**Product: stack of six 2 inch chip trays (waffle packs)**

**Who and why**
- Chip makers and packaging houses move bare dies and small packages between dicing, inspection and bonding.
- Parts must arrive unmixed, unscratched and ready for a vacuum tip to pick by row and column.

**What it holds**
- 100 places a tray, one part in each.
- Five trays: dies of 3.8 x 2.9 mm, 0.1 to 0.6 mm thick.
- One tray: packages of 2.9 x 2.15 mm, up to 1.8 mm thick.
- A part may shift at most 0.3 mm in total, lengthwise or across. It must not turn over or leave its place in a closed stack.

**Must fit**
- Trade-standard nests and shipping clips: each tray 50.8 ±0.25 mm square, with one corner cut at 45 degrees to mark orientation.
- Lid and clip are sold separately. The lid will be made to suit our top tray.

**Limits**
- Stack height: 21 mm at most, for the storage drawers.
- Empty stack: 50 g at most, for air freight.
- Press from a clip or finger on the middle: 15 N.
- Trays lift off singly by gloved hand, without tools or a jerk.

**Environment**
- Cleanroom use at room temperature; storage from -10 to 60 °C.
- Surface resistance 10^4 to 10^11 ohms, still so after repeated ultrasonic washing in deionised water.

**Business**
- 100,000 stacks a year.
- Factory cost aim: 1.50 dollars a stack, tooling apart.

**Maker**
- A contract manufacturer of handling products, with machining, sheet-metal work, plastics forming and moulding, a toolroom and printing. Outside suppliers cover castings, rubber, coatings and cut sheet.

## Design

**What the brief really asks**

The difficult part is a die 0.1 mm thick. Any gap over a divider that approaches 0.1 mm lets it creep into the next place. I therefore aim for no nominal gap, and at most 0.05 mm on moulded trays.

The second problem is height: six layers in 21 mm, one of them for parts three times as thick. The third is charge, which must drain through the trays even after many washes.

For strength I take 20 N on the middle instead of 15 N. I also rate storage at -20 to 70 °C, ten degrees beyond the brief at each end. The worst case for the press is a tray standing on its rim with nothing under its centre.

**Getting six layers under 21 mm**

Each tray has a raised square platform holding the pockets, and a recess underneath that drops over the platform below. The recess overlaps it by 1.27 mm.

| Layout | Stack height | Result |
|---|---|---|
| Five standard trays and one deep tray, no overlap | 5 x 3.94 + 5.21 = 24.9 mm | Too tall, and needs other means of location |
| Six deep trays, nested | 5 x 3.94 + 5.21 = 24.9 mm | One tool, but too tall |
| Five standard trays and one deep tray, nested | 5 x 2.67 + 5.21 = 18.56 mm | Chosen |

The last row counts four standard steps of 2.67 mm, the deep step of 3.94 mm and the top tray's 3.94 mm, which comes to the same sum. The deep tray goes second from the bottom.

**What should touch: rim or ceiling?**

If the rims met, the recess ceiling would need clearance over the platform. With ±0.05 mm on each of two heights, a nominal 0.1 mm gap could grow to 0.2 mm, and a thin die would escape.

So the ceiling lands on the platform and closes the pockets. The platform is 1.65 mm high and the recess 1.27 mm deep, which leaves a 0.38 mm groove between the rims. The price is that the ledge overhangs, so an unclipped tray can rock.

The platform is 45.8 mm square at the ledge and the recess 46.05 mm at its mouth, both with 2 degrees of draft. Where they meet, the total side play is 0.28 mm. A 0.25 mm fillet at the platform's root eases the neck to the rim and stays within the groove, clear of the next foot.

Weight alone holds the trays together. A latch would add a jerk at lift-off, and the shipping clip already does the holding.

**A pocket that a die cannot turn in**

The standard pocket is 3.94 x 3.05 mm at its floor and 0.76 mm deep. The die has 0.14 and 0.15 mm of total clearance. Allowing ±0.05 mm on the pocket, it still clears the 0.13 mm corner radii at the small end and moves 0.20 mm along the floor at the large end.

Its 4.8 mm diagonal is longer than the pocket, so it cannot spin. Its 2.9 mm width exceeds the depth, so it cannot flip under a cover. Walls drafted at 3 degrees guide it in and release the mould. At 5 degrees a 0.1 mm die lifted against the cover could shift 0.32 mm, past the 0.3 mm allowed. The floor edge stays sharp so that the die lies flat.

Ten columns at 4.54 mm pitch nearly fill the platform, leaving 0.40 mm at each end. Ten rows at 3.65 mm complete the hundred and leave two plain strips 4.85 mm wide. Twelve rows would fit, but the brief asks for 100 places, and a strip is a good place to feed the mould.

**The thick parts**

Cutting a 2.03 mm pocket into the standard tray would leave a floor of 3.94 - 1.27 - 2.03 = 0.64 mm. I raise the rim from 2.29 to 3.56 mm instead, which restores the standard tray's 1.91 mm floor.

The pockets are 3.05 x 2.29 mm at the floor. The package's 2.15 mm width exceeds the 2.03 mm depth, so it cannot stand on its side. The walls are drafted at only 1 degree, because at 5 degrees a thin package lifted against the cover could shift up to 0.56 mm. At 4.45 x 3.65 mm pitch the dividers are at least 1.28 mm thick, so that these tall walls fill.

The plain strips would now be 3.94 mm thick against a 1.91 mm floor. A slot 43.4 x 2.8 mm and 1.65 mm deep in each brings them to 2.29 mm.

**Material and process**

| Option | Why it wins or loses |
|---|---|
| Milled aluminium | At the same shape about 44 x 2.7/1.2 = 99 g; also conductive and hard against dies |
| Thermoformed sheet | Cannot give 0.52 mm dividers with sharp floor edges |
| Milled plastic | 60 million pockets a year, with 0.13 mm corner radii, defeats the cost aim |
| Moulded plastic with an antistatic coating | The coating wears in washing |
| Moulded carbon-filled polypropylene | Shrinks more than polycarbonate, so flatness is harder to hold |
| Moulded static-dissipative polycarbonate | Conducts throughout, stays stiff well above 60 °C; chosen |

| Piece | Count | Material | Process | What it asks of the shape |
|---|---|---|---|---|
| Tray | 5 | PC ESD | Injection moulding, sprue trimmed | Draft on every wall, no undercuts, parting at the foot |
| Deep tray | 1 | PC ESD | Injection moulding, sprue trimmed | The same, with thicker dividers and cored strips |

One impression is enough for the standard tray: 500,000 shots at an estimated 11.5 s take about 1,600 hours a year.

**Feeding and releasing the mould**

The rim is widest at its foot, where the mould parts, and tapers by 1 degree. The tray shrinks onto about 100 x 14 x 0.76 = 1,060 mm² of pocket-post wall, against about 4 x 46 x 1.27 = 234 mm² of recess wall. It therefore follows the posts, and a stripper plate pushes it off by the flat ledge. No ejector marks reach a die.

The sprue enters the recess ceiling under a plain strip, the thickest wall of the standard tray. A stub there would hold two trays apart, so it is trimmed to the floor of a seat 4.4 mm across and 0.25 mm deep. The seat clears the pockets below by 0.21 mm, more than the 0.14 mm a tray can shift from centre. It sits at the end of the strip, 20.4 mm from the middle both ways, so that any quarter turn leaves it over a plain strip. At mid-strip, a tray nested a quarter turn out would lay it over pockets, where a thin die could creep.

The ceiling gets a fine spark-eroded texture so that dies do not cling when a tray is lifted.

**Does it carry the press?**

Take the 1.91 mm floor as a plate on a 46 mm span, ignoring the dividers. With a modulus of 2,300 MPa its stiffness is about 1,560 N·mm. The sag is 0.0116 x 20 x 46² / 1,560 = 0.3 mm, well short of the 1.27 mm to the bench. Under a fingertip 10 mm across, the bending moment is about 4.6 N·mm per mm of width, so the stress is 6 x 4.6 / 1.91² = 8 MPa, far below polycarbonate's strength of about 60 MPa.

The thinnest section between platform and rim is the standard tray's 1.02 mm neck. Its mean shear stress is 20 / (4 x 45.8 x 1.02) = 0.11 MPa. Bending matters more: if the rim held the edge rigidly, the moment there would be about 0.126 x 20 = 2.5 N·mm per mm and the stress 6 x 2.5 / 1.02² = 14 MPa, still far below 60 MPa.

**Bought parts and assembly**

The compound and the bags are bought. Trays are moulded, cooled flat, trimmed, washed and inspected. One tray is laid pockets up, the deep tray is lowered onto it with the index corners together, and four more trays follow. The stack is then bagged.

**Check against the brief**

| Target | Verdict |
|---|---|
| 100 places a tray | Met: 10 by 10 in all six |
| Shift up to 0.3 mm | Met by calculation if the pockets hold ±0.05 mm: on the pocket floor 0.15 mm nominal, 0.20 mm at the largest pocket. Lifted against the cover, where the draft adds room, a 0.1 mm die can shift 0.20 + 2 x 0.66 x tan 3° = 0.27 mm and a thin package at most 0.20 + 2 x 2.03 x tan 1° = 0.27 mm. Walls this steep give parts little lead-in and the posts grip harder, so loading and release must be tried and the moulded pockets measured against the assumed ±0.05 mm; if they exceed it, the posts must be corrected |
| No turning over | Met for the dies in a closed stack; for the packages the margin is only 2.15 - 2.03 = 0.12 mm, to be tested on moulded trays |
| No escape at 0.1 mm thickness | To be tested: zero nominal gap, but it depends on flatness, also under the clip's press |
| Outline 50.8 ±0.25 mm, one cut corner | Met as drawn: 50.68 to 50.80 mm over both trays' rims; 2.3 mm legs at 45 degrees. Moulding may take only 0.13 mm off the deep rim's top, so first shots must be measured and the cavity resized if they fall short |
| Height up to 21 mm | Met: 18.56 mm |
| Mass up to 50 g | Met: about 44 g |
| 15 N press on the middle | Met by calculation at 20 N |
| Lift-off without tools or jerk | Free after 1.27 mm; cling to be tested |
| -10 to 60 °C | Material suits; clipped storage to be tested |
| 10^4 to 10^11 ohms after washing | To be tested on moulded trays |
| 1.50 dollars | Not costed; moulding, no coating and no fasteners serve it. Compound, machine time, trimming, washing, inspection and bagging must be priced before release |

**Trade-offs and open points**

- Pressing the outer edge of an unclipped top tray's ledge rocks it at about 0.067 N x 22.8 / 2.5 = 0.6 N. Hold the stack by its sides. Rocking opens the pockets beneath, so this point stays open: the buyer has yet to say whether an unclipped stack counts as closed. If it does, the trays need a hold-down of their own.
- Play adds up: five joints can let a loose stack lean by 0.7 mm either way, so it must be squared before clipping.
- The index corner is only a mark. A tray turned by a quarter still nests.
- From a gate at the end of its strip the melt flows further than from mid-strip, so filling and flatness need checking from there.
- Trimming the sprue is an extra operation on every tray. A valve gate would avoid it at a higher tool cost.
- The strip far from the gate may sink slightly. Flatness must be checked on the first shots.

design.py (build123d, millimetres) builds the pieces and their assembly, and ends with product, the parts list, where each made piece names the folder of its shop programs. Its other words: bodies: what moves as one, the first standing still; joints: a tree, each at 0 in the pose drawn; loose: taken away before the rest moves; stops: copies that meet at the end of a range; order: each copy with the way it comes from, and how far; show: about six seconds of the product at work; carries: the load of its use; yearly: how many are made in a year; spec: the ratings, loads, sizes and flows of such a product.

FILE: design.py
"""2 inch waffle pack stack: six nested chip trays in static-dissipative polycarbonate."""
from math import radians, tan

from build123d import *


# Rim: mates with the standard 2 inch waffle nest and shipping clip
SIDE = 50.8  # at the foot, which enters the nest
RIM_H = 2.29
CORNER_R = 0.8
INDEX_CUT = 2.3  # legs of the 45 degree index corner
RIM_DRAFT = 1

# Platform: locates the next tray or a lid
PLATFORM = 45.8  # at the ledge
PLATFORM_H = 1.65
PLATFORM_R = 0.4
DRAFT = 2  # platform and recess
ROOT_R = 0.25  # eases the neck to the rim and stays under the next tray's foot

# Recess: its ceiling lands on the platform below and shuts the pockets
RECESS_H = 1.27
RECESS = PLATFORM + 0.25  # at its mouth; with the draft, 0.28 of play in all
# The ceiling has a fine spark-eroded texture against die cling; it is drawn smooth

# Die pockets: length and width at the floor, depth
POCKET = (3.94, 3.05, 0.76)
POCKET_DRAFT = 3  # steep, so that a thin die lifted against the cover shifts under 0.3
POCKET_R = 0.13
COLUMNS, ROWS = 10, 10
PITCH = (4.54, 3.65)

# Gate seat: in the ceiling under the end of a plain strip, the thickest wall, and as far out
# both ways, so that it is clear of the pockets below at any quarter turn
STRIP_Y = 20.4  # middle of the plain strips
GATE_SEAT_D, GATE_SEAT_H = 4.4, 0.25  # sunk so that the trimmed sprue cannot stand proud

# The deep tray, second from the bottom, has a higher rim
DEEP_RIM_H = 3.56
DEEP_POCKET = (3.05, 2.29, 2.03)  # for thicker parts, over the same floor as the other trays'
DEEP_POCKET_DRAFT = 1  # steeper still, as the walls are taller
DEEP_PITCH = (4.45, PITCH[1])  # tall dividers are at least 1 mm thick so that they fill
CORING_L, CORING_W = 43.4, 2.8  # its strips are cored down to the ledge for an even wall
CORING_DRAFT = 5

STEP = RIM_H + PLATFORM_H - RECESS_H
DEEP_STEP = DEEP_RIM_H + PLATFORM_H - RECESS_H
UPPER_TRAYS = 4
UPPER_Z = [STEP + DEEP_STEP + i * STEP for i in range(UPPER_TRAYS)]
STACK_H = UPPER_Z[-1] + RIM_H + PLATFORM_H
LIFT = 12  # a tray is free after RECESS_H and is carried away by hand; nothing stops it here


def facing_down(z):
    return Plane(origin=(0, 0, z), x_dir=(1, 0, 0), z_dir=(0, 0, -1))


def make_tray(rim_h=RIM_H, pocket=POCKET, pitch=PITCH, pocket_draft=POCKET_DRAFT):
    """One moulding; the origin is the middle of its foot."""
    length, width, depth = pocket
    with BuildPart() as tray:
        # Rim, widest at the foot, where the mould parts; index corner at -x, +y
        with BuildSketch() as outline:
            Rectangle(SIDE, SIDE)
            index, *corners = outline.vertices().sort_by_distance((-SIDE, SIDE, 0))
            fillet(corners, CORNER_R)
            chamfer(outline.vertices().sort_by_distance(index)[0], INDEX_CUT)
        extrude(amount=rim_h, taper=RIM_DRAFT)

        # Platform
        with BuildSketch(Plane.XY.offset(rim_h)):
            RectangleRounded(PLATFORM, PLATFORM, PLATFORM_R)
        extrude(amount=PLATFORM_H, taper=DRAFT)
        ledge = tray.faces().filter_by(Plane.XY).sort_by(Axis.Z)[1]
        fillet(ledge.inner_wires()[0].edges(), ROOT_R)

        # Stacking recess
        with BuildSketch():
            RectangleRounded(RECESS, RECESS, PLATFORM_R)
        extrude(amount=RECESS_H, taper=DRAFT, mode=Mode.SUBTRACT)

        # Gate seat
        with BuildSketch(Plane.XY.offset(RECESS_H)), Locations((STRIP_Y, STRIP_Y)):
            Circle(GATE_SEAT_D / 2)
        extrude(amount=GATE_SEAT_H, taper=DRAFT, mode=Mode.SUBTRACT)

        # Die pockets, sharp round the floor so that a die lies flat
        flare = depth * tan(radians(pocket_draft))
        with BuildSketch(facing_down(rim_h + PLATFORM_H)):
            with GridLocations(*pitch, COLUMNS, ROWS):
                RectangleRounded(length + 2 * flare, width + 2 * flare, POCKET_R + flare)
        extrude(amount=depth, taper=pocket_draft, mode=Mode.SUBTRACT)
    return tray.part


def make_deep_tray():
    with BuildPart() as tray:
        add(make_tray(DEEP_RIM_H, DEEP_POCKET, DEEP_PITCH, DEEP_POCKET_DRAFT))

        # Coring in the two strips
        with BuildSketch(facing_down(DEEP_RIM_H + PLATFORM_H)), GridLocations(0, 2 * STRIP_Y, 1, 2):
            RectangleRounded(CORING_L, CORING_W, PLATFORM_R)
        extrude(amount=PLATFORM_H, taper=CORING_DRAFT, mode=Mode.SUBTRACT)
    return tray.part


if __name__ == "__main__":
    tray, deep_tray = make_tray(), make_deep_tray()
    assembly = Compound(children=[
        Location((0, 0, 0)) * tray,  # Tray-1
        Location((0, 0, STEP)) * deep_tray,  # Deep tray-1
        *[Location((0, 0, z)) * tray for z in UPPER_Z],  # Tray
    ])

LAYERS = ["Tray-1", "Deep tray-1"] + [f"Tray-{i + 2}" for i in range(UPPER_TRAYS)]
LIFTS = [f"lift {i}" for i in range(1, len(LAYERS))]
RESIN = {"material": "PC ESD", "finish": "#2c2c30 plastic"}

product = {
    "name": "2 inch waffle pack stack",
    "yearly": 100000,
    "pieces": {"Tray": {"folder": "tray", **RESIN},
               "Deep tray": {"folder": "deep_tray", **RESIN}},
    "bodies": {f"layer {i}": [copy] for i, copy in enumerate(LAYERS)},
    "joints": [{"name": LIFTS[i], "type": "slide", "on": f"layer {i}", "moves": f"layer {i + 1}",
                "at": [0, 0, z], "axis": [0, 0, 1], "range": [0, LIFT], "loose": True}
               for i, z in enumerate([STEP, *UPPER_Z])],
    "stops": [{"joint": lift, "at": 0, "between": LAYERS[i:i + 2]} for i, lift in enumerate(LIFTS)],
    "order": [{"put": LAYERS[:1]},
              *[{"put": [copy], "from": [0, 0, 1], "travel": LIFT} for copy in LAYERS[1:]]],
    "show": [*[{"move": {lift: LIFT}, "seconds": 0.7} for lift in reversed(LIFTS)],
             *[{"move": {lift: 0}, "seconds": 0.5} for lift in LIFTS]],
    "carries": [{"on": LAYERS[-1:], "newtons": 20}],  # estimated press of a shipping clip or a finger
    # The mass is worked out from the sizes; the storage range is estimated
    "spec": {"size": [SIDE, SIDE, STACK_H], "grams": 44, "range_c": [-20, 70],
             "mates": [[copy, "waffle 50.8"] for copy in LAYERS]},
}
